Subject: Jet-styled toy quadcopter for next year's range

Hello,

We sell flying toys under our own brand and have them made under contract. Next year we want a jet-styled toy quadcopter: a toy that hovers and steers like a drone, but reads as a twin-fin fighter on the shelf, with a slim rear body and two upright fins. Beginners will fly it indoors and in calm gardens. We plan 100,000 a year.

It goes into our standard carton fully built, so it must stay within 520 x 400 x 160 mm. Ready to fly it may weigh 140 g at most, because it will hit people and furniture. We want 0.12 hours of hovering on a charge, a little over 7 minutes, and it must still climb at half charge. Our USB charging lead takes a single 3.7 V lithium cell, and we have budgeted about 24 W for the hover. It must work with our 2.4 GHz hand controller at 30 m.

Beginners cut the motors too early. A drop of 80 mm onto its wheels must leave nothing bent. Propellers will break, so a parent must be able to change one with a small screwdriver.

It has to pass EN 71-1 and EN 62115. The battery may only be reached with a tool, and the fastener must stay with its cover.

We are aiming at 13 dollars ex works, without the hand controller. The factory is an ordinary toy contractor. In house or through regular suppliers it has die casting, electronics assembly, wire and spring work, stamping, blow and injection moulding, sewing, turned and headed parts, bead foam, vacuum forming, printing, and catalogue motors and cells.

Please send us a proposal.

Kind regards,
Product manager, flying toys

## Design

**What 140 g and seven minutes ask for**

Mass drives everything else: each gram costs hover current, and current costs time. I set myself a goal of 112 g. Adding up the groups gives an estimate of 123 g: foam 24, nylon frame 24, motors 23, rotors 12, cell 23, electronics 7, undercarriage and screws 10. I size the drives for 123 g.

The load cases are hover, full throttle at half charge, a blocked rotor, and the 80 mm drop, which brings 0.123 x 9.81 x 0.08 = 0.10 J to the wheels.

**Hiding four rotors in a fighter**

Propellers of 105 mm need openings of 113 mm. Four in a row across the wings, with 10 mm rims, take 4 x 113 + 5 x 10 = 502 mm, and the carton is 400 mm wide. In one row they couldn't control pitch either. Two in front and two behind would fit the carton, but the rear pair needs 2 x 113 + 3 x 10 = 256 mm. The rear body would then be as broad as a plain drone's.

So I put one rotor in each wing, 166 mm apart, and two on one axis in the tail, 146 mm further back. The tail deck stays 148 mm wide, with the fins standing on it and thin tailplanes beside it. Two rotors turn each way. The wing rotors give roll, front against rear gives pitch, and the difference within the tail pair gives yaw. The price is that the lower tail rotor works in the upper one's wash.

The balance point should come 278 mm behind the tip of the nose, 55 mm behind the wing rotors. Each wing rotor then lifts about 38.5 g in hover and the tail pair 46 g.

**A skin that weighs almost nothing**

The net plan area is roughly 0.06 m². Two polypropylene skins 0.6 mm thick would weigh 2 x 0.06 x 0.0006 x 900 = 0.065 kg. That is about 40 g more than foam and takes the craft past 140 g. Expanded polypropylene bead foam of 29 g/l also forgives a crash.

The body is one solid moulding. Its belly has pockets and its back has seats and slots, all open straight down or up, so a two-part mould makes it. Round each wing opening stands a rim 4 mm thick, which rises to 88 mm above the ground, higher than the blades all round. The bare wing's rear lip ends at about 78 mm, and the blade tips would pass over it at 79 to 83 mm. The rims weigh 0.5 g and the propellers' thick roots 0.3 g. Foam of 30 g/l would leave that unpaid; 29 g/l saves 0.8 g on 0.8 litres. The fins and the dummy exhaust are separate foam mouldings, glued on.

**Small motors, geared down**

Price decides the motor. Brushless motors would each need a three-phase drive, while a brushed coreless motor needs one transistor. I take a catalogue motor of 8.5 x 20 mm with 0.76 mN m per ampere, rated 2.2 A.

At that current, less 0.15 A without load, it gives 1.56 mN m. A wing propeller in hover needs 4.7 mN m, so direct drive fails by a factor of three. With 4:1 gearing at 87%, the rotor gets 1.56 x 4 x 0.87 = 5.4 mN m. Full throttle at half charge asks 6.5 mN m and 2.6 A, which is above the motor's rating, so it is for short climbs only. Nothing holds a beginner to that yet: the controller needs a time limit, set from the motor's heating on the bench.

Standing upright beside a spur gear, the 20 mm can would be nearly twice as deep as the 10.8 mm arm. I lay it in the arm instead. A pinion of 10 teeth drives a crown gear of 40, module 0.5. In hover a wing motor takes 1.9 A and makes 1.9² x 0.45 = 1.6 W of heat, so the cap has slots above it and the arm has windows below it for the rotor's wash.

**One drive, used four times**

All four drives share the motor, pinion, crown gear, shaft, bushes and pod cap, which keeps the moulds few. The propellers differ, in three kinds. One, two or three moulded pips tell them apart, with matching marks under both wing pods and by both tail rotors. The upper tail rotor's two marks are dimples in the deck behind it; without them a parent would have to look up its kind.

The 2.5 mm stainless shaft runs in two greased brass bushes. At 8,000 rpm its surface moves at about 1 m/s, so I don't pay for eight ball bearings. On three rotors the lift pulls the shaft outward, and the gear's hub bears on the inner bush. On the hanging rotor it pushes inward, onto a greased pip under the shaft's head. End play is 0.25 mm.

The propeller hub stands 0.6 mm clear of the outer bush, so its screw can't clamp the bearing. Two flats drive the propeller and one M1.4 screw holds it, which gives parents their screwdriver job.

**A cross inside the foam**

The chassis is one nylon moulding: keel, tub for the board, battery bay and both wing arms, mostly with 0.6 mm walls. The rear arm is a second moulding, because it sits 15 mm higher and carries a drive on each face. Two screws join them.

At 100,000 a year every plastic piece earns its mould. Frame, caps and pinion are nylon, the crown gear is acetal, and the propellers and wheel hubs are polypropylene. A nylon spine strip on the back takes two screws and clamps the foam onto the chassis and the rear arm.

**Cell, board and leads**

The hover takes 6.6 A in all. Four fifths of 1,000 mAh last 0.8 / 6.6 = 0.121 h; an 800 mAh cell would give 0.097 h. The 9 x 30 x 42 mm cell lies in a bay 11 mm high, which leaves 2 mm for swelling and a soft pad.

The door has a tongue behind and an M2 screw in front, kept in the door by a washer on its neck. The battery's socket hangs on a 60 mm flying lead and lifts out of the bay.

The board carries radio, controller, sensors and four motor switches. The controller is to hold each motor to 3 A, and to stop all four when a rotor is blocked. Its aerial is a quarter wave of wire, 31 mm. Each motor's leads run inside its arm to a keyed socket, and no wire crosses a moving joint. The lamp's plug is of another series, so it can't enter a motor's socket.

**Landing on wire**

Three legs of 1.2 mm spring wire carry foam-tyred wheels of 24.6 mm, with a 130 mm track and a 158 mm wheelbase. Each leg has a coil. The main legs stand in plates glued under the tail deck, which spread their load over the foam. The nose leg goes straight into the keel.

**Order of assembly and service**

Motors go into the arms, then the caps with bushes, shaft and gear, with five screws each. The board, the rear arm and the plugs follow. The foam goes over the chassis and the spine strip closes it. Fins, exhaust, lens and legs are glued, and the propellers and the cell come last.

Propellers and cell can be changed at home. Anything deeper means undoing the spine strip's two screws and lifting off the foam.

**Check against the brief**

- Fighter look, slim rear body, upright fins: met, with a 148 mm deck; only the thin tailplanes reach further, to 304 mm.
- Carton: met, at 463 x 346 x 137 mm over wheels and fins.
- Mass of 140 g: to be weighed. The estimate is 123 g, which is over my own 112 g.
- Hover of 0.12 h: 0.121 h by calculation, with almost no reserve. To be tested.
- 3.7 V cell: met, with a single cell. Charging from your USB lead isn't shown: the craft has no port, so the door is unscrewed and the cell's own 2-pin plug must fit the lead. Please tell me which connector the lead has; the plug and its socket may have to change.
- Hover power of about 24 W: 6.6 x 3.7 = 24.4 W by calculation, with nothing in hand. To be tested.
- Climb at half charge: to be tested. A wing rotor should give 54 g against 38.5 g, a ratio of 1.4. A drive must go on the bench first.
- Hand controller and 30 m reach: to be tested.
- 80 mm drop: to be tested; I estimate that the legs take about 100 mm.
- Propeller change with a screwdriver: met, with a mark for its kind at every rotor.
- Battery behind a tool, fastener captive: met.
- EN 71-1: missed. The tail propellers turn above and below the deck with no ring round them, and before release both need one. This is the first thing to show the test house. In foam 4 mm thick and 52 mm high in all, the rings would weigh 368 x 4 x 52 x 0.000029 = 2.2 g and cut the hover to 0.8 / 6.72 = 0.119 h, so as much must be saved elsewhere. The lower ring must also leave the battery door its way down, and the door ends only 2.4 mm from the blades' circle. The upper one has less than 4 mm between its opening and the fins. How the rings pass there, and where their mass is saved, has to be worked out; the model has neither ring.
- EN 62115: to be tested.
- 13 dollars: not costed. Brushed motors, plain bushes and the shared drive serve it.
- 100,000 a year: moulded, headed, turned and bent pieces suit it, but the output isn't shown. It takes 400,000 pod caps and 800,000 bushes, so cavities and cycle times have to be worked out with the factory.

Other weak spots: the chassis is so thin that I expect it to need the moulding machine's full pressure, so the pods' lugs need watching at the first shots. A blade that flies off could hit an eye. At 8,000 rpm each blade pulls with 9 N, 3.5 mm below its root, and lifts 0.25 N at an arm of 34 mm, which makes 9 x 3.5 + 0.25 x 34 = 40 N mm. Roots 2.4 mm thick would bend at 9 N/mm² beside the hub, near what polypropylene bears for good. So they are 3.2 mm thick, which leaves 2.95 mm beside the hub, and 6 x 40 / (5.15 x 2.95²) = 5.4 N/mm². The sum leaves out the blade's sideways pull and the sharp corner at the hub, so before release the roots must be proved on the bench above 8,000 rpm. The four motor plugs are alike, so at the end of assembly each craft runs its motors one at a time, which shows a swap.

design.py (build123d, millimetres) builds the pieces and their assembly, and ends with product, the parts list, where each made piece names the folder of its shop programs. Its other words: bodies: what moves as one, the first standing still; joins: how the copies of a body hold; joints: a tree, each at 0 in the pose drawn; holds_by: the pair that keeps a setting, or hand, or load; flexible: thin and springy; couples: gears, screws, belts and cables; rolls: how it runs on the floor; cables: drawn only; order: each copy with the way it comes from, and how far; show: about six seconds of the product at work; along: threaded on before the wire is fixed; yearly: how many are made in a year; spec: the ratings, loads, sizes and flows of such a product; drives: what moves each axis; balances: it walks, flies, swims or balances. Part 1 of 2:

FILE: design.py
"""Jet-styled toy quadcopter: a foam airframe on a cross-shaped chassis, with a rotor in each wing and a coaxial pair in the tail."""

import math
from functools import cache

from build123d import *


# Rotor axes. x runs from the nose to the tail; the heights are those of the motors' axes.
WING_X, WING_Y, WING_Z = 223, 83, 61
REAR_X, REAR_Z = 369, 81
STACK = 9.6  # the lower rear drive lies so far under the upper one
OPENINGS = [(WING_X, -WING_Y), (WING_X, WING_Y), (REAR_X, 0)]
OPENING_D, OPENING_WAIST, FOAM_DRAFT = 113, 73, 1.2
GUARD_T, GUARD_FOOT, GUARD_TOP = 4, 75, 88  # the foam rims round the wing openings, which stand higher than the blades
SHELL, CAP_SHELL, WALL, DRAFT, ROOT_R = 0.6, 0.7, 0.8, 0.6, 0.4  # the nylon shells, the pods' caps, and all other walls

# Foam skin. A row is (station, from, to, bottom, widest line, top); a profile is (share of the width, share of the height).
ROUND = [(0, 0), (0.02, 0.29), (0.1, 0.62), (0.27, 0.9), (0.5, 1), (0.73, 0.9), (0.9, 0.62), (0.98, 0.29), (1, 0)]
ROOF = [(0, 0), (0.012, 0.08), (0.1, 0.21), (0.19, 0.42), (0.28, 0.69), (0.39, 0.93), (0.5, 1), (0.61, 0.93), (0.72, 0.69), (0.81, 0.42), (0.9, 0.21), (0.988, 0.08), (1, 0)]
STRAKE = [(0, 0), (0.014, 0.36), (0.065, 0.71), (0.15, 0.89), (0.27, 0.97), (0.39, 0.995), (0.5, 1), (0.61, 0.995), (0.73, 0.97), (0.85, 0.89), (0.935, 0.71), (0.986, 0.36), (1, 0)]
FULL = [(0, 0), (0.015, 0.38), (0.07, 0.74), (0.22, 0.95), (0.5, 1), (0.78, 0.95), (0.93, 0.74), (0.985, 0.38), (1, 0)]
BOXY = [(0, 0), (0.005, 0.36), (0.022, 0.72), (0.14, 0.96), (0.5, 1), (0.86, 0.96), (0.978, 0.72), (0.995, 0.36), (1, 0)]
FOIL_TOP = [(0, 0), (0.007, 0.4), (0.035, 0.7), (0.12, 0.92), (0.28, 1), (0.5, 0.86), (0.75, 0.54), (0.93, 0.34), (0.987, 0.22), (1, 0)]
FOIL_BOTTOM = [(0, 0), (0.007, 0.45), (0.03, 0.8), (0.1, 0.95), (0.28, 1), (0.5, 1), (0.75, 0.92), (0.93, 0.75), (0.987, 0.5), (1, 0)]
SLAB = [(0, 0), (0.012, 0.45), (0.05, 0.76), (0.15, 0.93), (0.35, 1), (0.6, 0.95), (0.85, 0.75), (0.975, 0.5), (1, 0)]


def centred(rows, y=0):
    """Rows from (x, half width, bottom, widest line, top)."""
    return [(x, y - half, y + half, *heights) for x, half, *heights in rows]


FUSELAGE = centred([(0, 1.8, 67.4, 69.2, 70.8), (2, 4, 65.4, 69.3, 73), (6, 6.3, 63.8, 69.8, 75.6), (14, 9, 62.2, 70.6, 78.8), (28, 12.4, 61, 72.5, 83.4),
                    (46, 15.8, 60, 74.5, 88.4), (66, 18.4, 59.2, 76, 92), (90, 20, 58, 76, 95), (120, 21, 57, 76, 96.8), (150, 20.5, 58, 76, 95.4),
                    (181, 19.3, 60, 76, 94.7), (220, 17, 64, 76, 94.7), (262, 15.4, 66, 76, 94.7), (320, 15.4, 66, 76, 94.4)])
CANOPY = centred([(42, 3, 80, 82, 85), (47, 8.5, 78, 82, 91), (56, 12.6, 77, 82, 96.8), (67, 15.2, 77, 82.5, 101.6), (80, 15.8, 77, 83, 103.6),
                  (96, 14.5, 78, 85, 103), (114, 12, 80, 88, 101), (134, 8.5, 84, 90, 98.4), (158, 4, 88, 91, 94)])
CANOPY_FRAME = centred([(65, 15.5, 76, 82.3, 101.6), (68, 15.9, 76, 82.3, 102.5)])
# The deck's rows end in a share: 1 where its top has the strake's profile, 0 where it has the roof's.
DECK = centred([(86, 15, 69.5, 74, 79, 1), (87.5, 22, 67.2, 74, 81.5, 1), (92, 27, 66, 73.8, 83.6, 0.92), (100, 28.6, 67, 73.8, 85.8, 0.78), (110, 29.8, 69, 74, 87.4, 0.64),
                (118, 34, 69.4, 73.8, 88.2, 0.5), (126, 44, 69, 73.2, 88.5, 0.33), (140, 54, 70, 73.5, 88.6, 0.14), (170, 58, 70.5, 74, 88.8, 0.03),
                (262, 60, 70.5, 74, 89.5, 0), (362, 60, 70.5, 74, 89.8, 0)])
BELLY = centred([(93, 14, 63.5, 72.5, 77), (103, 22.5, 59.5, 72.5, 78), (116, 26.5, 55.5, 72.5, 78), (130, 29, 49, 72.5, 78), (148, 30, 47.5, 72.5, 78),
                 (172, 31, 50, 72.5, 77), (205, 35, 52, 72, 76), (250, 47, 51, 71, 74), (285, 47, 52, 71, 73), (345, 42, 58, 71, 73)])  # underside
BLISTER = centred([(135, 0.8, 76.5, 77.5, 78.4), (139, 3, 75, 78, 81.6), (147, 4.6, 75, 78.3, 83.8), (160, 5, 75, 78.5, 84.8), (174, 4.6, 75, 78.5, 84.6),
                   (181, 3.2, 75, 78.5, 83.2), (184, 1, 77, 78.5, 79.6)], 38)
WING = [(24, 114, 306, 67.5, 72.3, 81.5), (60, 130.5, 304, 68.3, 73, 82.3), (100, 150.5, 297, 69.6, 74.8, 83.6), (135, 167.6, 290.2, 71, 76.6, 84.6),
        (153, 176.2, 286.6, 72, 77.6, 85.2), (163, 181.2, 282.6, 73.2, 78.2, 85.4), (169, 186.8, 276, 74.4, 78.6, 84.6),
        (172, 193, 268, 75.8, 78.8, 82.8), (173, 200, 261, 77.6, 78.8, 80.4)]
TAILPLANE = [(66, 367, 457, 68.6, 71.8, 75), (85, 375, 458.5, 68.6, 71.8, 75.8), (110, 386, 456, 68.8, 71.8, 75.6), (136, 397.6, 451.5, 69, 71.8, 75.2),
             (145, 403, 449, 69.2, 71.8, 74.8), (150, 410, 444.5, 69.8, 71.8, 74), (152, 418, 437, 71, 71.8, 72.7)]
TAIL_DECK = [(262, 74), (459, 74), (463, 68), (462, 58), (449, 46), (441, 18)]  # right half of the plan
DECK_BOTTOM, DECK_TOP = 61.5, 75.7
TAIL_DECK_EDGE = [(DECK_BOTTOM, 4), (66.5, 0.3), (72.8, 0), (DECK_TOP, 4)]  # height, and how far the edge stands back there
EXHAUST_Z, EXHAUST_X, PETALS = 71, 438, 16
COLLAR = [(418, 23.6), (428, 23.3), (429, 22.3), (430, 23.1), (EXHAUST_X, 22)]  # x, radius; a seam runs round it
EXHAUST = [(EXHAUST_X, 20.6), (451, 18)]
EXHAUST_BORE = [(451, 12.5), (EXHAUST_X, 14.5)]

# The airframe is solid foam, with pockets in its belly only
CORE_FOOT, FOAM_SQUEEZE = 36, 0.6
WATERLINE = [(164, 44), (198, DECK_BOTTOM), (346, DECK_BOTTOM)]  # x and z of the flat on which the belly ends
NOSE_POCKET = centred([(44, 7, 0, 75, 81), (58, 9.5, 0, 77, 88), (72, 11, 0, 79, 94), (90, 12.5, 0, 79, 95), (110, 17, 0, 75, 90), (128, 20, 0, 73, 88), (145, 20, 0, 73, 87)])
BOARD_POCKET = [(206, 12), (213, 21), (263, 21), (270, 18.5), (306, 18.5)]  # right half of its plan
POCKET_SHOULDER_Z, POCKET_Z = 77, 82.5

# Moulded panel lines in plan: those that cross the back, by their right halves, and those that come in pairs
GROOVE_W, GROOVE_DEPTH = 1.2, 1.4
BACK_LINES = [[(133.4, 40), (126.5, 20), (119.5, 8)], [(105.5, 11.5), (112.5, 5)]]
PANEL_LINES = [[(180, 6.5), (180, 49)], [(262, 6.5), (262, 45)], [(435, 24), (431.5, 149)], [(388, 107.5), (453, 107.5)],
               [(300, 6.5), (294, 62), (277.5, 158), (190, 158), (134, 41)]]

# Fins: outline over the tail deck, and the tab that is glued into it
FIN_Y, FIN_T, FIN_EDGE_R, FIN_CORNER_R = 63.5, 6.5, 2.8, 5
FIN_ROOT_X, FIN_ROOT_L, FIN_TIP_X, FIN_TIP_L, FIN_H, FIN_NOSE_H = 341, 92, 395, 31, 61, 4
TAB_X, TAB_L, TAB_H, TAB_T = 402, 44, 7, 5

# Pods, about their rotor axis: the arm runs to -x, and the motor's axis is z = 0
POD_R, POD_H, CUP_H, ARM_W, ARM_L = 14, 5.4, 4.6, 12.6, 60
CONE_R, CONE_Z, COLLAR_Z, TOWER_Z, TOWER_R = 5.2, 9, 10.4, 19.6, 2.4
LUG_R, LUG_D, LUG_H, CAP_LUG_D, CAP_LUG_H, LUG_FLOOR, LUG_ANGLES = 16.3, 3.4, 4.4, 4.3, 3.2, 1.1, (50, 150, 210, 310)
VENTS = [(-12.9, 1.2, 4), (-16.4, 1.6, 4), (-19.9, 1.6, 4), (-28, 6.5, 4), (-38.5, 1.6, 4), (-42, 1.6, 4), (-45.5, 1.6, 4)]  # x, length, width
OUTLETS = [(-31, -19.5, 8), (-50, -37.4, 4.5)]  # from, to and width of the windows under a motor and behind it
TAIL_SCREW_X = -57.8
PILOT, CLEARANCE, WELL_D, BOSS_D = 1.1, 1.6, 3, 3  # for self-tapping screws of 1.4

# Drive: a coreless motor lies in the arm, under a foam pad, and turns a crown gear, 4:1
MOTOR_D, MOTOR_L, MOTOR_SHAFT_D, MOTOR_SHAFT_OUT, MOTOR_NOSE_D, MOTOR_X, MOTOR_GRIP = 8.5, 20, 1, 5, 3, -14.4, 0.04
CUSHION_X, CUSHION_L, CUSHION_W, CUSHION_T, CUSHION_R = -22.7, 4, 6, 0.7, 1
MODULE, PINION_TEETH, CROWN_TEETH, SHIFT, PRESSURE_ANGLE, BACKLASH = 0.5, 10, 40, 0.3, 20, 0.05
PINION_TIP_R, PINION_ROOT_R, PINION_L, PINION_X, PINION_GRIP, SHROUD_T = 3.1, 1.9, 3.8, -13.2, 0.04, 0.8
CROWN_IN_R, CROWN_OUT_R, CROWN_TIP_Z, CROWN_ROOT_Z = 9.7, 10.95, 2.35, 3.45
GEAR_HUB_D, GEAR_HUB_Z, PRESS, GLUE_GAP = 4.6, 1.6, 0.05, 0.1
SHAFT_D, SHAFT_HEAD_D, SHAFT_HEAD_H, SHAFT_TIP_L, FLAT_L, FLAT_DEPTH = 2.5, 3.8, 0.75, 4, 3.4, 0.2
HUB_SCREW_D, HUB_SCREW_PITCH, HUB_SCREW_L, TAP_DEPTH, TAP_DRILL_DEPTH = 1.4, 0.3, 4, 3.8, 4.6
BUSH_D, BUSH_BORE, BUSH_L, FLANGE_D, FLANGE_T, LOW_BUSH_Z = 3.6, 2.55, 1.8, 4.4, 0.4, 6.9
BUSH_LEAD = (0.2, 0.3)  # the lead-in, across and along
# End play: the inner bush's flange takes the outward thrust from the gear's hub, and a greased pip under the shaft's head the inward one (the lower rotor's lift).
# These two set the depth of the mesh. The propeller's hub stands clear of the outer bush, so that its screw never clamps the tower
PLAY_OUT, HUB_GAP, PIP_GAP, PIP_D = 0.1, 0.6, 0.15, 2.2
HUB_Z, CROWN_HUB_TOP, PIP_Z = TOWER_Z + FLANGE_T + HUB_GAP, LOW_BUSH_Z - FLANGE_T - PLAY_OUT, GEAR_HUB_Z - SHAFT_HEAD_H - PIP_GAP

# Propellers, from the underside of the hub. A blade station is (radius, leading edge y and z, trailing edge y and z, thickness along z).
HUB_D, HUB_H, HUB_NECK_D, HUB_NECK_H, HUB_WELL_D, BLADES, CAMBER = 7.2, 6.6, 5, 1.4, 4.6, 3, 0.05
# The blades hang below their roots, so that their own pull bends them there: each thickens toward the hub.
BLADE = [(2.5, 1.9, 4.9, -1.9, 2.6, 3.2), (13, 2.5, 3.8, -14.2, -5, 0.85), (51.8, 2, 1.4, -8, -2.1, 0.8)]
BLADE_NOSE, HUB_PLAY = 0.3, 0.05  # how far a blade's edges are rounded, and the hub's play on its shaft
MARK_D, MARK_H, MARK_PITCH = 1.4, 0.25, 2.4
BLADE_ANGLES = {"left": 2, "right": 1, "upper": 28, "lower": 30}

# Chassis: keel, tub under the board, and battery bay
RIM_Z, KEEL_Z, BAY_Z = WING_Z, WING_Z - POD_H, 49.4
FLOOR_Z, ROOF_Z = KEEL_Z + SHELL, RIM_Z - SHELL
KEEL_X, KEEL_W, TUB_W, TUB_CORNER_R, BAY_X, BAY_END, BAY_W = 155.5, 8, 36, 1.5, 260, 313, 32.6  # the bay ends ahead of the lower rotor's disc
TUB = [(KEEL_X, KEEL_W / 2), (209.5, KEEL_W / 2), (214.5, TUB_W / 2), (232, TUB_W / 2), (250, BAY_W / 2), (BAY_X + 0.7, BAY_W / 2)]  # its walls run on into the bay's
TUB_LIPS = [(229, TUB_W / 2 - 0.3), (240, 18.8), (264, 18.8), (290, BAY_W / 2 - 0.3)]  # they carry the tail's load past the window in the bay's roof
KEEL_LIPS = [(KEEL_X - 1.5, 9), (KEEL_X + 1.5, 12), (186, 12), (200, 7), (213, 7)]  # they spread the nose leg's load over the foam
TUB_VENTS, FEED_AT = (232, 236, 240, 244, 248), (BAY_X - 0.8, -9)  # and the boss through which the moulding is fed
NOTCH_W, SILL_H, TONGUE_OUT = 9, 0.9, 1.2  # the notch in the bay's rear wall; the door's tongue lies on its sill
DOOR_SCREW_X, DOOR_RIB_H, DOOR_BOSS_D = BAY_X - 2.7, 2.6, 5.5
INSERT_D, INSERT_L = 3, 3  # the size of the insert's hole: its knurls stand 0.2 further out, melt into the wall and are left off
CAPTIVE_D, CAPTIVE_PITCH, CAPTIVE_L, CAPTIVE_THREAD_L, CAPTIVE_NECK_D = 2, 0.4, 7, 2.6, 1.4
RETAINER_D, RETAINER_T, DOOR_BOSS_H, DOOR_BOSS_FLOOR = 3.6, 0.2, 4.2, 1
ARM_SCREW_X, ARM_FRONT_X = (285, 304), 281.5
REAR_MID_Z = REAR_Z - STACK / 2
CELL_X, CELL_L, CELL_W, CELL_T = 290.6, 42, 30, 9  # pouch cell 903040
PAD_L, PAD_W, PAD_T, PAD_R = 16, 12, 3, 2

# Spine strip and lamp
SPINE_X, SPINE_L, SPINE_W, SPINE_Z = 234.5, 137, 11.2, 93.8
SPINE_POSTS, POST_D = [(174, 72), (297, REAR_Z)], WELL_D + 2 * SHELL  # x, and the height at which each stands on its boss
LAMP_X, LAMP_Z, LENS_L, LENS_W, LENS_Z, LENS_T, PIPE_D, PIPE_L = 159.5, 62, 10.6, 6.6, 94.2, 1.2, 2.2, 26

# Control board, and its parts that are pieces of their own, from the board's middle
BOARD_X, BOARD_Z, BOARD_L, BOARD_W, BOARD_T, BOARD_CORNER_R = 237.7, RIM_Z, 42, TUB_W, 0.6, 3
BOARD_HOLES = [(-17.5, -14.5), (17.5, 14.5)]
SOCKETS = {"left": (-4.5, -12, 0), "right": (-4.5, 12, 180), "upper": (8.5, 12, 180), "lower": (8.5, -12, 0), "lamp": (-17, 7.4, 270)}
SOCKET_PITCH, SOCKET_L, SOCKET_W, SOCKET_H, SOCKET_OFFSET, PLUG_OUT, PIN_HOLE = 2.5, 7.5, 3.8, 6, -0.3, 2.1, 1  # JST EH, for the motors; the housing stands off its pins
LAMP_SOCKET_PITCH, LAMP_SOCKET_L, LAMP_SOCKET_W, LAMP_SOCKET_H, LAMP_SOCKET_OFFSET, LAMP_PLUG_OUT, LAMP_PIN_HOLE = 2, 5.9, 4.5, 6, -0.55, 2, 0.75  # JST PH, for the lamp
INLET_X, INLET_PITCH, INLET_L, INLET_H, INLET_HOLE, INLET_GRIP = 18, 2.5, 6, 4.4, 1.2, 5  # the battery's socket hangs on a flying lead from here
SWITCH_X, SWITCH_Y, SWITCH_PITCH, SWITCH_H, SWITCH_TRAVEL, SWITCH_HOLE = -15, -4.5, 2.5, 3.5, 2, 0.9
AERIAL_AT, AERIAL_L, AERIAL_HOLE = (-18.5, 0), 31, 0.7
LEAD_BEND_R = 4.8  # of the battery's leads

# Undercarriage
WHEEL_D, WHEEL_W, RIM_D, WHEEL_BOSS_D, WHEEL_BOSS_W, KEEPER_D, KEEPER_L = 24.6, 7, 12, 7, 7.2, 5, 2.6
TYRE_STRETCH, RIDGE_H, HUB_HALF, HUB_WALL, KEEPER_GRIP = 0.2, 0.4, 3, 0.7, PRESS
WIRE_D, WIRE_R, COIL_R, COIL_PITCH, JOG, WIRE_SEAT = 1.2, 2.4, 2.6, 1.4, 7, 6
AXLE_Z, AXLE_OUT, AXLE_IN = WHEEL_D / 2, KEEPER_L + 3.8, 3.7  # the axle's straight length each way from the wheel's middle
NOSE_X, MAIN_X, MAIN_Y = SPINE_POSTS[0][0] - JOG, 325, 65
NOSE_LEG, NOSE_CRANK, MAIN_LEG, MAIN_RAKE, MAIN_REACH, MAIN_TURNS = 9.5, 55, 15, 35, 6, 3
NOSE_RISE, NOSE_COIL_R, NOSE_TURNS = 15, 3.2, 2  # the nose leg's coil, under the belly
SOCKET_FLANGE = [(-32, 11), (-11, 11), (3, 3.5)]  # right half of the plate that spreads a main leg's load over the foam
SOCKET_FLANGE_T, SOCKET_WEB_L, SLOT_DEPTH, CHEEKS_W = 0.8, 26, 3.6, 3

UP = (Align.CENTER, Align.CENTER, Align.MIN)
DOWN = (Align.CENTER, Align.CENTER, Align.MAX)


def whole(half):
    """A plan from its right half."""
    return [(x, -y) for x, y in half] + half[::-1]


def pair(solid):
    return [solid, solid.mirror(Plane.XZ)]


def turned(profile):
    """A solid of revolution about z, from (radius, z)."""
    return Solid.revolve(Face(Wire.make_polygon([(r, 0, z) for r, z in profile])), 360, Axis.Z)


def post(d, start, end, x=0, y=0, draft=DRAFT):
    """A round boss or core pin that is d across at its end and drafted from there to its start."""
    return Pos(x, y) * turned([(0, start), (d / 2 + abs(end - start) * math.tan(math.radians(draft)), start), (d / 2, end), (0, end)])


def block(x0, x1, width, start, end, y=0, draft=DRAFT):
    """A rib or pocket that has its size at its start and is drafted toward its end."""
    lean = abs(end - start) * math.tan(math.radians(draft))
    return Solid.make_loft([Wire.make_polygon([(x0 + k, y - width / 2 + k, z), (x1 - k, y - width / 2 + k, z), (x1 - k, y + width / 2 - k, z), (x0 + k, y + width / 2 - k, z)])
                            for z, k in ((start, 0), (end, lean))], ruled=True)


def eased(rows, step):
    """Rows at even steps, on curves that pass through the given ones and never overshoot them."""
    gaps = [math.hypot(b[0] - a[0], max(abs(v - u) for u, v in zip(a[1:], b[1:]))) for a, b in zip(rows, rows[1:])]
    rates = [[(v - u) / h for u, v in zip(a, b)] for a, b, h in zip(rows, rows[1:], gaps)]
    slopes = [rates[0], *([2 * p * q / (p + q) if p * q > 0 else 0 for p, q in zip(a, b)] for a, b in zip(rates, rates[1:])), rates[-1]]
    out, count = [], max(round(sum(gaps) / step), 14)
    for i in range(count + 1):
        run, k = i * sum(gaps) / count, 0
        while k < len(gaps) - 1 and run > gaps[k]:
            run, k = run - gaps[k], k + 1
        t, h = run / gaps[k], gaps[k]
        out.append([(1 + 2 * t) * (1 - t) ** 2 * a + t * (1 - t) ** 2 * h * p + t * t * (3 - 2 * t) * b + t * t * (t - 1) * h * q
                    for a, b, p, q in zip(rows[k], rows[k + 1], slopes[k], slopes[k + 1])])
    return out


def skin(rows, top, bottom=None, along="x", toward=None, step=8):
    """A smooth solid through the rows, with one profile above the widest line and one below it. The top may change toward a second profile.
    Without a bottom it is a mould's core, with drafted flanks."""
    def spot(station, across, z):
        return Vector(station, across, z) if along == "x" else Vector(across, station, z)

    sections = []
    for station, start, end, low, mid, high, *share in eased(rows, step):
        edges = []
        for profile, rise in ((top, high - mid), (bottom, low - mid))[:2 if bottom else 1]:
            knots = [0]
            for a, b in zip(profile, profile[1:]):
                knots.append(knots[-1] + math.hypot(3 * (b[0] - a[0]), b[1] - a[1]) ** 0.7)
            if toward and rise > 0:
                profile = [(u + (p - u) * share[0], v + (q - v) * share[0]) for (u, v), (p, q) in zip(profile, toward)]
            ways = [(0, 0, rise * profile[1][1] / knots[1]), (0, 0, -rise * profile[-2][1] / (knots[-1] - knots[-2]))]
            edges.append(Edge.make_spline([spot(station, start + (end - start) * u, mid + rise * v) for u, v in profile], ways, parameters=knots, scale=False))
        if not bottom:
            flare = lean(mid - CORE_FOOT)
            corners = [(end, mid), (end + flare, CORE_FOOT), (start - flare, CORE_FOOT), (start, mid)]
            edges += [Edge.make_line(spot(station, *a), spot(station, *b)) for a, b in zip(corners, corners[1:])]
        sections.append(Wire(edges))
    return Solid.make_loft(sections)


def inset(plan, by):
    """An anticlockwise plan with each side moved inward."""
    out = []
    for before, here, after in zip(plan[-1:] + plan[:-1], plan, plan[1:] + plan[:1]):
        a, b = (Vector(here) - Vector(before)).normalized(), (Vector(after) - Vector(here)).normalized()
        corner = Vector(here) + Vector(-a.Y - b.Y, a.X + b.X) * (by / (1 + a.dot(b)))
        out.append((corner.X, corner.Y))
    return out


def tiered(plan, levels):
    """A solid on a plan, through levels of (z, inset)."""
    return Solid.make_loft([Wire.make_polygon([(x, y, z) for x, y in inset(plan, by)]) for z, by in levels], ruled=True)


def lean(height, draft=DRAFT):
    return height * math.tan(math.radians(draft))


def wire_path(start, heading, toward, steps):
    """The centre line of a bent wire, from steps of ("FEED", length), ("TURN", angle) and ("BEND", angle, radius, pitch)."""
    at, heading, toward, edges = Vector(start), Vector(heading), Vector(toward), []
    for word, size, *bend in steps:
        if word == "FEED":
            edges.append(Edge.make_line(at, at + heading * size))
        elif word == "TURN":
            toward = toward.rotate(Axis((0, 0, 0), heading), size)
            continue
        else:
            radius, pitch = bend
            normal = heading.cross(toward)
            spin = Axis((0, 0, 0), normal)
            count = round(size / 30) if pitch else 2
            spots = [at + toward * radius - (toward * radius).rotate(spin, size * k / count) + normal * (pitch * size / 360 * k / count) for k in range(count + 1)]
            leaving = heading.rotate(spin, size)
            edges.append(Edge.make_spline(spots, [heading, leaving], parameters=[radius * math.radians(size) * k / count for k in range(count + 1)], scale=False)
                         if pitch else Edge.make_three_point_arc(*spots))
            heading, toward = leaving, toward.rotate(spin, size)
        at = edges[-1] @ 1
    return edges


def strut_steps(kind):
    """The bends of a strut, from the free end of its axle to the end that sits in the socket. kind: 0 nose, -1 left, 1 right."""
    axle = [("FEED", AXLE_OUT + AXLE_IN), ("BEND", 90, WIRE_R, 0)]
    if kind == 0:
        crank = math.radians(NOSE_CRANK)
        slant = (AXLE_IN + WIRE_R - NOSE_TURNS * COIL_PITCH - 2 * WIRE_R * (1 - math.cos(crank))) / math.sin(crank)
        leg = [("FEED", NOSE_LEG), ("BEND", NOSE_CRANK, WIRE_R, 0), ("FEED", slant), ("TURN", 180), ("BEND", NOSE_CRANK, WIRE_R, 0),
               ("FEED", NOSE_RISE), ("TURN", 90), ("BEND", 360 * NOSE_TURNS, NOSE_COIL_R, COIL_PITCH)]
        mouth, turn = KEEL_Z + SLOT_DEPTH, 0
    else:
        leg = [("FEED", MAIN_LEG), ("TURN", -90 * kind), ("BEND", MAIN_RAKE, WIRE_R, 0), ("FEED", MAIN_REACH), ("TURN", 180), ("BEND", 360 * MAIN_TURNS + MAIN_RAKE, COIL_R, COIL_PITCH * kind)]
        mouth, turn = DECK_BOTTOM - SOCKET_FLANGE_T, 180
    height = (wire_path(*strut_start(kind), axle + leg)[-1] @ 1).Z + AXLE_Z
    return axle + leg + [("FEED", mouth - 2 * WIRE_R - height), *[("TURN", turn)] * bool(turn), ("BEND", 90, WIRE_R, 0), ("FEED", JOG - 2 * WIRE_R),
                         ("TURN", 180), ("BEND", 90, WIRE_R, 0), ("FEED", WIRE_SEAT)]


def strut_start(kind):
    """Start, heading and first bend's side, from the middle of the wheel."""
    side = kind or 1
    return (0, side * AXLE_OUT, 0), (0, -side, 0), (0, 0, 1)


def wheel_at(kind):
    return Vector(MAIN_X if kind else NOSE_X, kind * MAIN_Y, AXLE_Z)


def socket_at(kind):
    """The mouth of a strut's socket."""
    return wheel_at(kind) + wire_path(*strut_start(kind), strut_steps(kind))[-1] @ 0


def strut_slot(ahead, behind):
    """The hole for a strut's end, and under its mouth the slot that takes the wire's jog and keeps the strut from turning."""
    return [post(WIRE_D + GLUE_GAP, 0, WIRE_SEAT, draft=0), block(-ahead, behind, WIRE_D + 2 * GLUE_GAP + 0.05, -SLOT_DEPTH, 0, draft=1)]


def make_exhaust():
    """The dummy jet pipe, with seams between its petals; z runs aft from the face that is glued."""
    wall = [(r, x - EXHAUST_X) for x, r in EXHAUST + EXHAUST_BORE]
    (wide, front), (narrow, back) = wall[len(EXHAUST) - 2:len(EXHAUST)]
    with BuildPart() as seam:
        with BuildSketch(Plane.XZ):
            Polygon((wide - 0.7, front + 1.6), (wide + 2, front + 1.6), (narrow + 2, back + 1), (narrow - 1, back + 1), align=None)
        extrude(amount=GROOVE_W / 2, both=True)
    with BuildPart() as pipe:
        with BuildSketch(Plane.XZ):
            Polygon(*wall, align=None)
        revolve(axis=Axis.Z)
        with PolarLocations(0, PETALS, 180 / PETALS):
            add(seam.part, mode=Mode.SUBTRACT)
    return pipe.part


@cache
def foam_skin():
    """The outside of the airframe."""
    lumps = [skin(FUSELAGE, ROUND, ROUND), skin(DECK, ROOF, FULL, toward=STRAKE, step=5), skin(BELLY, ROUND, BOXY), skin(CANOPY, ROUND, ROUND),
             skin(CANOPY_FRAME, ROUND, ROUND), *pair(skin(WING, FOIL_TOP, FOIL_BOTTOM, "y")), tiered(whole(TAIL_DECK), TAIL_DECK_EDGE),
             *pair(skin(TAILPLANE, SLAB, SLAB, "y")), *pair(skin(BLISTER, ROUND, ROUND))]
    with BuildPart() as foam:
        for lump in lumps:
            add(lump)
    return foam.part


def rotor_openings():
    mouth = OPENING_D / 2 + lean(35, FOAM_DRAFT)
    opening = turned([(0, -35), (mouth, -35), (OPENING_D / 2, 0), (mouth, 35), (0, 35)])
    return [Pos(x, y, OPENING_WAIST) * opening for x, y in OPENINGS]


def groove(line):
    """The bead in the mould that leaves a panel line on top of the skin."""
    plan = Wire.make_polygon(line, close=False)
    if len(line) > 2:
        plan = FilletPolyline(*line, radius=min(10, plan.length / 8)).wire()
    count, sections = round(min(plan.length / 1.5, 64)), []
    for k in range(count + 1):
        spot = max((p for p, _ in foam_skin().find_intersection_points(Axis(plan @ (k / count), (0, 0, 1)))), key=lambda p: p.Z)
        side = (plan % (k / count)).cross(Vector(0, 0, 1)) * GROOVE_W
        sections.append(Wire.make_polygon([spot - (0, 0, GROOVE_DEPTH), spot + side + (0, 0, GROOVE_DEPTH), spot - side + (0, 0, GROOVE_DEPTH)]))
    return Solid.make_loft(sections)


def bay(plan):
    """What stands over a pocket's plan."""
    return Solid.extrude(Face(Wire.make_polygon([(x, y, CORE_FOOT + 1) for x, y in plan])), (0, 0, 80))


def marks(count, x, y, start, end, d=MARK_D, pitch=MARK_PITCH):
    """A row of pips or dimples along x."""
    return [post(d, start, end, x + (k - (count - 1) / 2) * pitch, y, draft=10) for k in range(count)]


@cache
def belly_pockets():
    """The rooms under the nose and for board, keel and lamp, the seats that press on the three arms, and the slots for the struts' sockets"""
    front, half, (post_x, _), flare = REAR_X - OPENING_D / 2, ARM_W / 2 + 0.1, SPINE_POSTS[0], lean(POCKET_Z - CORE_FOOT, FOAM_DRAFT)
    (lips_x, _), (_, lips_y), *_, (lips_end, _) = KEEL_LIPS
    pockets = [skin(NOSE_POCKET, ROUND), tiered(whole(BOARD_POCKET), [(CORE_FOOT, -flare), (POCKET_SHOULDER_Z, 0), (POCKET_Z, 4)]),
               block(lips_x - 0.5, lips_end, 2 * lips_y + 1, RIM_Z, CORE_FOOT, draft=-FOAM_DRAFT), block(LAMP_X - 4, lips_end, KEEL_W + 0.6, RIM_Z + 3, CORE_FOOT, draft=-FOAM_DRAFT),
               *[post(6, CORE_FOOT, SPINE_Z - 5.5, x, draft=FOAM_DRAFT) for x in (LAMP_X, post_x)],
               block(WING_X - half, WING_X + half, 70, WING_Z + POD_H - FOAM_SQUEEZE, CORE_FOOT, draft=-1),
               block(front - 10, front + 6, 2 * half, REAR_Z + POD_H - FOAM_SQUEEZE, CORE_FOOT, draft=-1),
               *marks(3, front - 5, 30, DECK_BOTTOM - 1, DECK_BOTTOM + 1, 3, 7)]
    for kind in (-1, 1):
        place = Pos(socket_at(kind).X, socket_at(kind).Y, DECK_BOTTOM)
        pockets += [place * post(CHEEKS_W + 0.2, -1, WIRE_SEAT + 0.4, draft=1), place * block(-SOCKET_WEB_L - 0.3, 0, WALL + 0.3, -1, WIRE_SEAT + 0.4)]
    return pockets


def back_pockets():
    """The seats on top of the foam for spine strip, lens and fins, the holes for the posts, the upper tail rotor's marks, and the gap in the deck for the exhaust."""
    with BuildPart() as seats:
        with BuildSketch(Plane.XY.offset(SPINE_Z)):
            with Locations((SPINE_X, 0)):
                SlotOverall(SPINE_L + 0.3, SPINE_W + 0.3)
        extrude(amount=5, taper=-FOAM_DRAFT)
    lens = Pos(LAMP_X, 0) * tiered(lens_plan(), [(LENS_Z, -0.05), (LENS_Z + 6, -0.2)])
    tabs = [block(TAB_X - TAB_L / 2 - 0.3, TAB_X + TAB_L / 2 + 0.3, TAB_T + 0.3, DECK_TOP + 1, DECK_TOP - TAB_H - 0.5, side * FIN_Y, draft=1) for side in (-1, 1)]
    holes = [post(d, SPINE_Z + 1, POCKET_Z - 1, x, draft=1) for d, x in [(POST_D + 0.5, x) for x, _ in SPINE_POSTS] + [(PIPE_D + 0.2, LAMP_X)]]
    return [seats.part, lens, *tabs, *holes, *marks(2, REAR_X + 53, 40, DECK_TOP + 1, DECK_TOP - 1, 3, 7), bay(whole([(x, r + GLUE_GAP) for x, r in EXHAUST]))]


@cache
def make_body():
    grooves = [groove(whole(line)) for line in BACK_LINES] + [bead for line in PANEL_LINES for bead in pair(groove(line))]
    flat = Face(Wire.make_polygon([(x, -50, z) for x, z in [(WATERLINE[0][0] - 1, CORE_FOOT), *WATERLINE, (WATERLINE[-1][0] + 1, CORE_FOOT)]]))
    rooms, pockets = [Solid.extrude(flat, (0, 100, 0)), *belly_pockets()], back_pockets()
    collar = Pos(0, 0, EXHAUST_Z) * Rot(0, 90, 0) * turned([(0, COLLAR[0][0]), *[(r, x) for x, r in COLLAR], (0, EXHAUST_X)]) - rotor_openings()[-1]
    with BuildPart() as body:
        add(foam_skin())
        add(grooves, mode=Mode.SUBTRACT)
        add([post(OPENING_D + 2 * GUARD_T, GUARD_FOOT, GUARD_TOP, x, y, draft=FOAM_DRAFT) for x, y in OPENINGS[:2]])  # discs, until the openings are cut
        add(rotor_openings(), mode=Mode.SUBTRACT)
        for room in rooms:
            add(room, mode=Mode.SUBTRACT)
        add(pockets, mode=Mode.SUBTRACT)
        add(collar)
    return body.part


@cache
def make_fin():
    """Lies flat: x as on the craft, y up from the tail deck."""
    tab = block(TAB_X - TAB_L / 2, TAB_X + TAB_L / 2, TAB_H + 1, 0, TAB_T / 2, (1 - TAB_H) / 2, draft=2)
    with BuildPart() as fin:
        with BuildSketch() as outline:
            Polygon((FIN_ROOT_X, -4), (FIN_ROOT_X + FIN_ROOT_L + 0.5, -4), (FIN_TIP_X + FIN_TIP_L, FIN_H), (FIN_TIP_X, FIN_H), (FIN_ROOT_X, FIN_NOSE_H), align=None)
            fillet(outline.vertices().filter_by_position(Axis.Y, 0, FIN_H), FIN_CORNER_R)
        extrude(amount=FIN_T / 2, both=True)
        rim = fin.edges().filter_by(Plane.XY).filter_by(lambda e: e.center().Y > -3)
        fillet(rim, FIN_EDGE_R)
        split(bisect_by=Plane.XZ, keep=Keep.BOTTOM)
        add([tab, tab.mirror(Plane.XY)])
    return fin.part


def lens_plan():
    point = LENS_W / 3
    return [(-LENS_L / 2, 0), (point - LENS_L / 2, -LENS_W / 2), (LENS_L / 2 - point, -LENS_W / 2), (LENS_L / 2, 0), (LENS_L / 2 - point, LENS_W / 2), (point - LENS_L / 2, LENS_W / 2)]


def make_lamp_lens():
    """A six-sided window on a light pipe"""
    with BuildPart() as lens:
        add(tiered(lens_plan(), [(0, 0), (LENS_T - 0.4, 0.05), (LENS_T, 0.45)]))
        add(post(PIPE_D - 0.6, 0, -PIPE_L))
    return lens.part


def make_spine():
    with BuildPart() as spine:
        with BuildSketch(Plane.XY.offset(SPINE_Z)):
            with Locations((SPINE_X, 0)):
                SlotOverall(SPINE_L, SPINE_W)
        extrude(amount=WALL)
        for x, foot in SPINE_POSTS:  # hollow posts reach down through the foam
            add(post(POST_D, SPINE_Z, foot, x))
            add([post(WELL_D, SPINE_Z + WALL, foot + LUG_FLOOR, x), post(CLEARANCE, foot + LUG_FLOOR, foot, x, draft=0)], mode=Mode.SUBTRACT)
    return spine.part


def screw_spots():
    """A cap's screws: four in the lugs, and one at the arm's root."""
    return [(LUG_R * math.cos(math.radians(a)), LUG_R * math.sin(math.radians(a))) for a in LUG_ANGLES] + [(TAIL_SCREW_X, 0)]


def lugs(d, height):
    """The four screw lugs round a pod, from z = 0 to height."""
    with BuildPart() as lug:
        with BuildSketch():
            with Locations((LUG_R - 2, 0)):
                SlotCenterToCenter(4, d)
        extrude(amount=abs(height), taper=DRAFT)
    one = lug.part if height > 0 else lug.part.mirror(Plane.XY)
    return [Rot(0, 0, angle) * one for angle in LUG_ANGLES]


def motor_ribs(floor):
    """Two stops and two cradles for a motor, from the floor of its channel to the joint face."""
    rear, thick = MOTOR_X - MOTOR_L - 0.1, CAP_SHELL + 0.1
    return [block(x - thick, x, ARM_W - SHELL, floor, 0) for x in (MOTOR_X + thick + 0.1, MOTOR_X - 3.4, rear + 2.4, rear)]


def motor_room():
    """What the motor, its pinion and its leads need; the cradles pinch the can."""
    r, stop, front, rear = (MOTOR_D - MOTOR_GRIP) / 2, PINION_TIP_R + 0.2, MOTOR_X + 0.1, MOTOR_X - MOTOR_L - 0.1
    return Rot(0, 90, 0) * turned([(0, rear - 2), (stop, rear - 2), (stop, rear), (r, rear), (r, front), (stop, front), (stop, front + 3), (0, front + 3)])


def sight_slot(start, end):
    """The slot in the pod's outer end, through which the gear and the pip are greased."""
    return block(POD_R - 2, POD_R + 1, 2, start, end)


def cone_z(r):
    """The height of the cap's roof, inside, at a radius."""
    return POD_H + (CONE_Z - POD_H) * (POD_R - r) / (POD_R - CONE_R) - CAP_SHELL - 0.05


def make_pod_cap():
    """Cover of pod and arm, with the tower for the bushes."""
    inner, roof = POD_R - CAP_SHELL, POD_H - CAP_SHELL
    seat, waist = (BUSH_D - PRESS) / 2, (LOW_BUSH_Z + TOWER_Z) / 2
    ears, ribs = lugs(CAP_LUG_D, CAP_LUG_H), motor_ribs(roof + 0.3)
    with BuildPart() as gusset:
        for z, reach, thick in ((COLLAR_Z, CONE_R - 0.2, WALL), (TOWER_Z - 1, TOWER_R - 0.1, SHELL)):
            with BuildSketch(Plane.XY.offset(z)):
                Rectangle(reach, thick, align=(Align.MIN, Align.CENTER))
        loft()
        add(block(CONE_R - 1, CONE_R + 2.6, SHELL + 0.1, CONE_Z - 1.4, CONE_Z + 0.6))
    with BuildPart() as cap:
        add(turned([(0, 0), (POD_R, 0), (POD_R - lean(POD_H), POD_H), (CONE_R, CONE_Z), (CONE_R - 0.1, COLLAR_Z), (TOWER_R + 0.1, COLLAR_Z), (TOWER_R, TOWER_Z), (0, TOWER_Z)]))
        add(block(-ARM_L, -POD_R + 4, ARM_W, 0, POD_H))
        add(ears)
        with PolarLocations(0, 4, 45):
            add(gusset.part)
        add(turned([(0, 0), (inner, 0), (inner - lean(POD_H), cone_z(inner)), (CONE_R - CAP_SHELL, cone_z(CONE_R - CAP_SHELL)), (CONE_R - CAP_SHELL - 0.1, COLLAR_Z - WALL),
                    (TOWER_R + 0.1, COLLAR_Z - WALL), (TOWER_R, LOW_BUSH_Z), (0, LOW_BUSH_Z)]), mode=Mode.SUBTRACT)
        add(block(-ARM_L - 1, -POD_R + 4, ARM_W - 2 * CAP_SHELL, 0, roof), mode=Mode.SUBTRACT)
        add([*ribs, post(POST_D, roof, 0, TAIL_SCREW_X)])
        add(motor_room(), mode=Mode.SUBTRACT)
        add(turned([(0, LOW_BUSH_Z), (seat, LOW_BUSH_Z), (seat, LOW_BUSH_Z + BUSH_L + 0.1), (seat - 0.1, waist), (seat, TOWER_Z - BUSH_L - 0.1), (seat, TOWER_Z), (0, TOWER_Z)]), mode=Mode.SUBTRACT)
        add(sight_slot(0, 3), mode=Mode.SUBTRACT)
        for x, y in screw_spots():
            add([post(WELL_D, POD_H if x == TAIL_SCREW_X else CAP_LUG_H, LUG_FLOOR, x, y), post(CLEARANCE, LUG_FLOOR, 0, x, y, draft=0)], mode=Mode.SUBTRACT)
        with BuildSketch(Plane.XY.offset(roof - 0.1)):  # cooling slots over the motor, and windows over the pinion
            for x, length, width in VENTS:
                with Locations((x, 0)):
                    Rectangle(length, width)
            with PolarLocations(9.1, 3, 154, 52, endpoint=True):
                Rectangle(4.6, 2.2)
        extrude(amount=CONE_Z - roof, mode=Mode.SUBTRACT)
    return cap.part


def make_motor_pad():
    """Squeezed by a third between cap and can, it keeps the motor tight where the cradles come out wide"""
    with BuildPart() as pad:
        with BuildSketch():
            RectangleRounded(CUSHION_L, CUSHION_W, CUSHION_R)
        extrude(amount=CUSHION_T)
    return pad.part


def arm_section(half, depth, knee):
    """A trough's outline across the arm."""
    return [(half, 0), (half - lean(knee), -knee), (half - depth + knee - 0.3, -depth), (depth - knee + 0.3 - half, -depth), (lean(knee) - half, -knee), (-half, 0)]


def trough(inward, start, end):
    """A wing's arm, or what lies so far inside its skin."""
    section = arm_section(ARM_W / 2 - inward, POD_H - inward, 2.8 - 0.45 * inward)
    return Solid.extrude(Face(Wire.make_polygon([(start, y, z) for y, z in section])), (end - start, 0, 0))


def wing_arm():
    """The lower half of a wing's pod and arm, as far as the tub."""
    inner, floor, root = POD_R - SHELL, SHELL - POD_H, TUB_W / 2 - WING_Y
    ears, ribs = lugs(LUG_D, -LUG_H), [rib & trough(SHELL / 2, -ARM_L, 0) for rib in motor_ribs(floor - 0.3)]
    with BuildPart() as arm:
        add(turned([(0, 0), (POD_R, 0), (POD_R - lean(CUP_H), 0.5 - CUP_H), (POD_R - 0.5, -CUP_H), (0, -CUP_H)]))
        add([trough(0, root - SHELL / 2, MOTOR_X + 1.5), *ears])
        add(turned([(0, 0), (inner, 0), (inner - lean(CUP_H), SHELL + 0.2 - CUP_H), (inner - 0.25, SHELL - CUP_H), (0, SHELL - CUP_H)]), mode=Mode.SUBTRACT)
        add(trough(SHELL, root - 1, MOTOR_X + 0.5), mode=Mode.SUBTRACT)
        add([*ribs, post(BOSS_D, floor, 0, TAIL_SCREW_X), post(PIP_D, SHELL - CUP_H, PIP_Z), block(-WALL / 2, WALL / 2, 2 * inner + 0.3, SHELL - CUP_H, -0.5)])
        add([motor_room(), sight_slot(0, -3)], mode=Mode.SUBTRACT)
        add([block(x0, x1, width, -POD_H, -POD_H / 2, draft=0) for x0, x1, width in OUTLETS], mode=Mode.SUBTRACT)  # the rotor's wash enters by the cap's slots and leaves here
        with PolarLocations(7, 4, 45):  # drains
            add(post(5.5, SHELL + 0.1 - CUP_H, -CUP_H, draft=0), mode=Mode.SUBTRACT)
        add([post(PILOT, 0, -LUG_H if x > TAIL_SCREW_X else floor, x, y) for x, y in screw_spots()], mode=Mode.SUBTRACT)
    return arm.part


def pod_place(name):
    """Where a drive stands: its rotor axis is z, its arm -x."""
    return {"left": Location((WING_X, -WING_Y, WING_Z), (0, 0, -90)), "right": Location((WING_X, WING_Y, WING_Z), (0, 0, 90)),
            "upper": Location((REAR_X, 0, REAR_Z)), "lower": Location((REAR_X, 0, REAR_Z - STACK), (180, 0, 0))}[name]


def tray(half, by, floor_z, edge_r=0.0):
    """A drafted solid that hangs from the chassis' rim, on a plan that is moved inward."""
    with BuildPart() as solid:
        with BuildSketch(Plane.XY.offset(RIM_Z)) as rim:
            Polygon(*whole(half), align=None)
            fillet(rim.vertices(), TUB_CORNER_R)
            if by:
                offset(amount=-by)
        extrude(amount=floor_z - RIM_Z, taper=DRAFT)
        if edge_r:
            fillet(solid.edges().group_by(Axis.Z)[0], edge_r)
    return solid.part


def gusset(plane, corners):
    """An upright plate that stands on the chassis' rim, from its corners as (along, z)."""
    top = max(z for _, z in corners)
    faces = [Wire.make_polygon([plane.from_local_coords((u, z, side * (SHELL / 2 + lean(top - z)))) for u, z in corners]) for side in (-1, 1)]
    return Solid.make_loft(faces, ruled=True)


def tongue_notch():
    return block(BAY_END - 3, BAY_END + TONGUE_OUT + 1, NOTCH_W, RIM_Z, BAY_Z + SILL_H)

def make_chassis():
    """Keel, tub and battery bay, with both wing arms; as it stands in the craft."""
    arm, mouth, (post_x, post_top), seat_z = wing_arm(), KEEL_Z + SLOT_DEPTH, SPINE_POSTS[0], REAR_MID_Z - SHELL / 2
    wall, (front, back), flange_z = SHELL + lean(RIM_Z - BAY_Z), ARM_SCREW_X, REAR_Z - STACK
    half, stop_x = BAY_W / 2 - wall, CELL_X - CELL_L / 2 - 0.5
    outside = [tray(TUB, 0, KEEL_Z, SHELL), tray([(BAY_X, BAY_W / 2), (BAY_END, BAY_W / 2)], 0, BAY_Z),
               block(BAY_X - 2 * TUB_CORNER_R, BAY_X + 2 * TUB_CORNER_R, BAY_W + SHELL, RIM_Z, KEEL_Z + SHELL / 2)]
    tub_room, lips = tray(TUB, SHELL, FLOOR_Z, ROOT_R), [tiered(whole(plan), [(RIM_Z - WALL, 0.05), (RIM_Z, 0)]) for plan in (KEEL_LIPS, TUB_LIPS)]
    with BuildPart() as chassis:
        add([*outside, *lips])
        add([post(2 * INSERT_D, KEEL_Z, BAY_Z, DOOR_SCREW_X), post(2.6, KEEL_Z, BAY_Z, *FEED_AT)])
        add(block(BAY_END - SHELL, BAY_END + TONGUE_OUT + 0.1, NOTCH_W + 2 * WALL, RIM_Z, BAY_Z))  # the sill and its cheeks
        add(tub_room, mode=Mode.SUBTRACT)
        with BuildSketch(Plane.XY.offset(BAY_Z)):
            with Locations(((BAY_X + BAY_END) / 2, 0)):
                RectangleRounded(BAY_END - BAY_X - 2 * wall, 2 * half, TUB_CORNER_R - wall)
        extrude(amount=ROOF_Z - BAY_Z, taper=DRAFT, mode=Mode.SUBTRACT)
        with BuildSketch(Plane.XY.offset(ROOF_Z - 0.1)) as windows:  # for the battery's lead, and to cool the cell
            for x0, x1, width, y in ((BAY_X + 1.5, front - 8, 28, 0), (front + 2, back - 2, 9, -7), (front + 2, back - 2, 9, 7)):
                with Locations(((x0 + x1) / 2, y)):
                    RectangleRounded(x1 - x0, width, 2)
        extrude(amount=1, mode=Mode.SUBTRACT)
        add(tongue_notch(), mode=Mode.SUBTRACT)
        add([block(stop_x - WALL, stop_x, 1.8, ROOF_Z, BAY_Z + 2.5, side * (half - 0.65)) for side in (-1, 1)])
        add(post(INSERT_D - PRESS, BAY_Z, KEEL_Z - 0.2, DOOR_SCREW_X, draft=0), mode=Mode.SUBTRACT)
        # the arms' flanks run on through the tub, and make one beam from rotor to rotor
        add([pod_place(side) * arm for side in ("left", "right")])
        add([pod_place(side) * pip for count, side in enumerate(("left", "right"), 1) for pip in marks(count, 9.5, 0, -CUP_H, -CUP_H - MARK_H)])
        add([block(x - SHELL / 2 - 0.05, x + SHELL / 2 + 0.05, TUB_W - SHELL, FLOOR_Z, RIM_Z) for x in (WING_X - (ARM_W - SHELL) / 2, WING_X + (ARM_W - SHELL) / 2)])
        # bosses for the board, the switch's slot, and vents for the transistors and the barometer
        add([post(BOSS_D, FLOOR_Z, BOARD_Z, BOARD_X + x, y) for x, y in BOARD_HOLES])
        add([post(PILOT, BOARD_Z, KEEL_Z, BOARD_X + x, y) for x, y in BOARD_HOLES], mode=Mode.SUBTRACT)
        add(block(BOARD_X + SWITCH_X - 2.5, BOARD_X + SWITCH_X + 2.5, 2.5, KEEL_Z, FLOOR_Z, SWITCH_Y), mode=Mode.SUBTRACT)
        add([block(x, x + 2.2, 22, KEEL_Z, FLOOR_Z, draft=0) for x in TUB_VENTS], mode=Mode.SUBTRACT)
        # the spine's front boss, with the nose strut's socket under it
        add([post(BOSS_D, FLOOR_Z, post_top, post_x), post(BOSS_D + 1.6, FLOOR_Z, mouth + WIRE_SEAT + WALL, post_x)])
        add(block(post_x + 0.8, post_x + 0.8 + WALL, KEEL_W - SHELL, FLOOR_Z, RIM_Z))
        add(post(PILOT, post_top, post_top - 5, post_x), mode=Mode.SUBTRACT)
        add(block(post_x - JOG - 1.8, post_x, CHEEKS_W - 0.2, FLOOR_Z, mouth + WALL))
        with Locations((post_x, 0, mouth)):
            add(strut_slot(JOG + 1, WIRE_D / 2 + 0.2), mode=Mode.SUBTRACT)
        # a slit sleeve seats the lamp's flange
        add(post(5.1, FLOOR_Z, LAMP_Z + 1, LAMP_X))
        add(Pos(LAMP_X, 0) * turned([(0, FLOOR_Z), (1.6, FLOOR_Z), (1.7, LAMP_Z), (1.95, LAMP_Z), (1.95, LAMP_Z + 1), (0, LAMP_Z + 1)]), mode=Mode.SUBTRACT)
        add(block(LAMP_X, LAMP_X + 4, 2.4, LAMP_Z + 1, FLOOR_Z), mode=Mode.SUBTRACT)
        # two braced bosses carry the rear arm, whose flanges lie on the rear brace
        add([post(BOSS_D, RIM_Z, seat_z, x) for x in ARM_SCREW_X])
        add([gusset(Plane.YZ.offset(front), [(-half, RIM_Z), (half, RIM_Z), (1, flange_z - 3), (-1, flange_z - 3)]),
             gusset(Plane.YZ.offset(back), [(-half, RIM_Z), (half, RIM_Z), (ARM_W / 2, flange_z), (-ARM_W / 2, flange_z)]),
             gusset(Plane.XZ, [(front, RIM_Z), (back, RIM_Z), (back, flange_z - 1), (front, RIM_Z + 2)])])
        add([post(PILOT, seat_z, seat_z - 5.4, x) for x in ARM_SCREW_X], mode=Mode.SUBTRACT)
    return chassis.part


def make_rear_arm():
    """The middle of the rear pod, between its two caps, and the beam to the chassis; z = 0 is halfway between the motors."""
    half, front, web, swell = STACK / 2, ARM_FRONT_X - REAR_X, SHELL / 2, lean(STACK / 2)
    inner, spine_x = POD_R - SHELL, SPINE_POSTS[1][0] - REAR_X
    ears, ribs, room = lugs(LUG_D, half), motor_ribs(web - half), motor_room()
    with BuildPart() as arm:
        add(post(2 * POD_R - swell, 0, half))
        add([block(front, -POD_R + 4, ARM_W + swell, 0, half), *ears])
        add(post(2 * (inner - 1.5 * swell), half, 0), mode=Mode.SUBTRACT)
        add(block(front - 1, MOTOR_X + 0.5, ARM_W - 2 * SHELL, half, web), mode=Mode.SUBTRACT)
        add([block(-inner - 0.3, inner + 0.3, 3, 0, web + 0.1), post(BOSS_D, web, half, TAIL_SCREW_X)])
        add([post(PIP_D, 0, half + PIP_Z), block(-WALL / 2, WALL / 2, 2 * inner + 0.3, 0, half - 0.5)])  # a deep web across the pod carries the pips
        with Locations((0, 0, half)):
            add(ribs)
            add([room, sight_slot(0, -3)], mode=Mode.SUBTRACT)
        add([post(PILOT - 0.05, half, 0, x, y) for x, y in screw_spots()], mode=Mode.SUBTRACT)
        add([block(x0, x1, width, web + 0.1, -0.1, draft=0) for x0, x1, width in OUTLETS], mode=Mode.SUBTRACT)  # air passes the motors
        mirror(about=Plane.XY)
        add(post(BOSS_D, web, half, spine_x))
        add(post(PILOT, half, -web, spine_x), mode=Mode.SUBTRACT)
        for x in ARM_SCREW_X:  # cups under the web locate on the chassis' bosses
            add(post(BOSS_D + 2 * WALL, -web, -web - 1.5, x - REAR_X))
            add([post(BOSS_D + 0.2, -web - 1.5, -web, x - REAR_X, draft=2), post(CLEARANCE, web, -web, x - REAR_X, draft=0)], mode=Mode.SUBTRACT)
    return arm.part


def make_battery_door():
    """Its tongue lies on the sill at the back, and it is screwed in front, as toys must be
    A washer on the screw's neck keeps it in the boss, which has room for the whole thread."""
    face, tongue_z, riser, head_z = BAY_Z - SHELL, BAY_Z + SILL_H + 0.1, BAY_END - 1, BAY_Z - DOOR_BOSS_H
    floor = head_z + DOOR_BOSS_FLOOR
    with BuildPart() as door:
        with BuildSketch(Plane.XY.offset(face)) as plate:
            with Locations((BAY_X + 0.1, 0)):
                Rectangle(riser - BAY_X - 0.1, BAY_W - 0.2, align=(Align.MIN, Align.CENTER))
            fillet(plate.vertices(), TUB_CORNER_R)
            with Locations((DOOR_SCREW_X + 1, 0)):
                RectangleRounded(DOOR_BOSS_D + 3, DOOR_BOSS_D + 1, 2)
            with Locations((CELL_X - 15, 0), (CELL_X + 14, 0)), GridLocations(4, 17, 3, 2):  # vents for the cell
                SlotOverall(8.5, 2.4, rotation=90, mode=Mode.SUBTRACT)
        extrude(amount=SHELL)
        with BuildSketch(*[Plane.XZ.offset(side * 2.35) for side in (-1, 1)]):
            Polygon((DOOR_SCREW_X, face), (DOOR_SCREW_X, face - DOOR_RIB_H), (riser - 16, face - DOOR_RIB_H), (riser - 1, face), align=None)
        extrude(amount=CAP_SHELL / 2, both=True)
        add(post(DOOR_BOSS_D, face, head_z, DOOR_SCREW_X))
        add([post(RETAINER_D + 0.2, BAY_Z, floor, DOOR_SCREW_X), post(CAPTIVE_D + 0.2, floor, head_z, DOOR_SCREW_X, draft=0)], mode=Mode.SUBTRACT)
        add(block(riser - 1, riser, NOTCH_W - 0.8, BAY_Z, tongue_z + WALL, draft=0))
        add(block(riser - 1, BAY_END + TONGUE_OUT, NOTCH_W - 0.8, tongue_z, tongue_z + WALL, draft=0))
    return door.part


def make_battery_pad():
    with BuildPart() as pad:
        with BuildSketch():
            RectangleRounded(PAD_L, PAD_W, PAD_R)
        extrude(amount=PAD_T)
    return pad.part


def make_bush():
    """z = 0 is the face of the flange that sits on the tower."""
    with BuildPart() as bush:
        with BuildSketch(Plane.XZ):
            Polygon((BUSH_BORE / 2, -BUSH_L), (BUSH_D / 2 - BUSH_LEAD[0], -BUSH_L), (BUSH_D / 2, BUSH_LEAD[1] - BUSH_L), (BUSH_D / 2, 0), (FLANGE_D / 2, 0), (FLANGE_D / 2, FLANGE_T),
                    (BUSH_BORE / 2, FLANGE_T), align=None)
        revolve(axis=Axis.Z)
    return bush.part


def shaft_profile():
    """(radius, z) of the headed shaft, from its head to its tip."""
    head, tip = GEAR_HUB_Z - SHAFT_HEAD_H, HUB_Z + SHAFT_TIP_L
    return [(0, head), (SHAFT_HEAD_D / 2 - 0.2, head), (SHAFT_HEAD_D / 2, head + 0.2), (SHAFT_HEAD_D / 2, GEAR_HUB_Z), (SHAFT_D / 2, GEAR_HUB_Z), (SHAFT_D / 2, tip - 0.15),
            (SHAFT_D / 2 - 0.15, tip), (0, tip)]


def make_rotor_shaft():
    """Knurled under the gear. Two flats at the tip drive the propeller, and a screw holds it against the end face."""
    tip = HUB_Z + SHAFT_TIP_L
    with BuildPart() as shaft:
        with BuildSketch(Plane.XZ):
            Polygon(*shaft_profile(), align=None)
        revolve(axis=Axis.Z)
        with Locations((0, 0, tip)), PolarLocations(SHAFT_D / 2 - FLAT_DEPTH, 2):
            Box(1, SHAFT_D, FLAT_L, align=(Align.MIN, Align.CENTER, Align.MAX), mode=Mode.SUBTRACT)
        with Locations((0, 0, tip)):
            Hole(HUB_SCREW_D / 2, TAP_DEPTH)
            Hole((HUB_SCREW_D - HUB_SCREW_PITCH) / 2, TAP_DRILL_DEPTH)
    return shaft.part


def make_crown_gear():
    with BuildPart() as tooth:  # its flanks open outward, to follow the pinion
        for r, tip, root in ((CROWN_IN_R, 0.42, 0.96), (CROWN_OUT_R - 0.05, 0.28, 1.3)):
            with BuildSketch(Plane.YZ.offset(r)):
                Polygon((-tip / 2, CROWN_TIP_Z), (tip / 2, CROWN_TIP_Z), (root / 2, CROWN_ROOT_Z), (-root / 2, CROWN_ROOT_Z), align=None)
        loft()
    with BuildPart() as gear:
        with BuildSketch(Plane.XY.offset(CROWN_ROOT_Z)):
            Circle(CROWN_OUT_R)
            with PolarLocations(6.4, 6):
                Circle(2.4, mode=Mode.SUBTRACT)
        extrude(amount=WALL)
        add([post(GEAR_HUB_D, CROWN_ROOT_Z + WALL, CROWN_HUB_TOP), post(GEAR_HUB_D, CROWN_ROOT_Z, GEAR_HUB_Z)])
        fillet([edge for edge in gear.edges().filter_by(GeomType.CIRCLE) if GEAR_HUB_D / 2 + 0.001 < edge.radius < GEAR_HUB_D / 2 + 0.1], ROOT_R)
        with PolarLocations(0, CROWN_TEETH, 180):
            add(tooth.part)
        bore = (SHAFT_D - PRESS) / 2
        add(turned([(0, GEAR_HUB_Z), (bore + 0.3, GEAR_HUB_Z), (bore, GEAR_HUB_Z + 0.3), (bore, CROWN_HUB_TOP), (0, CROWN_HUB_TOP)]), mode=Mode.SUBTRACT)
    return gear.part
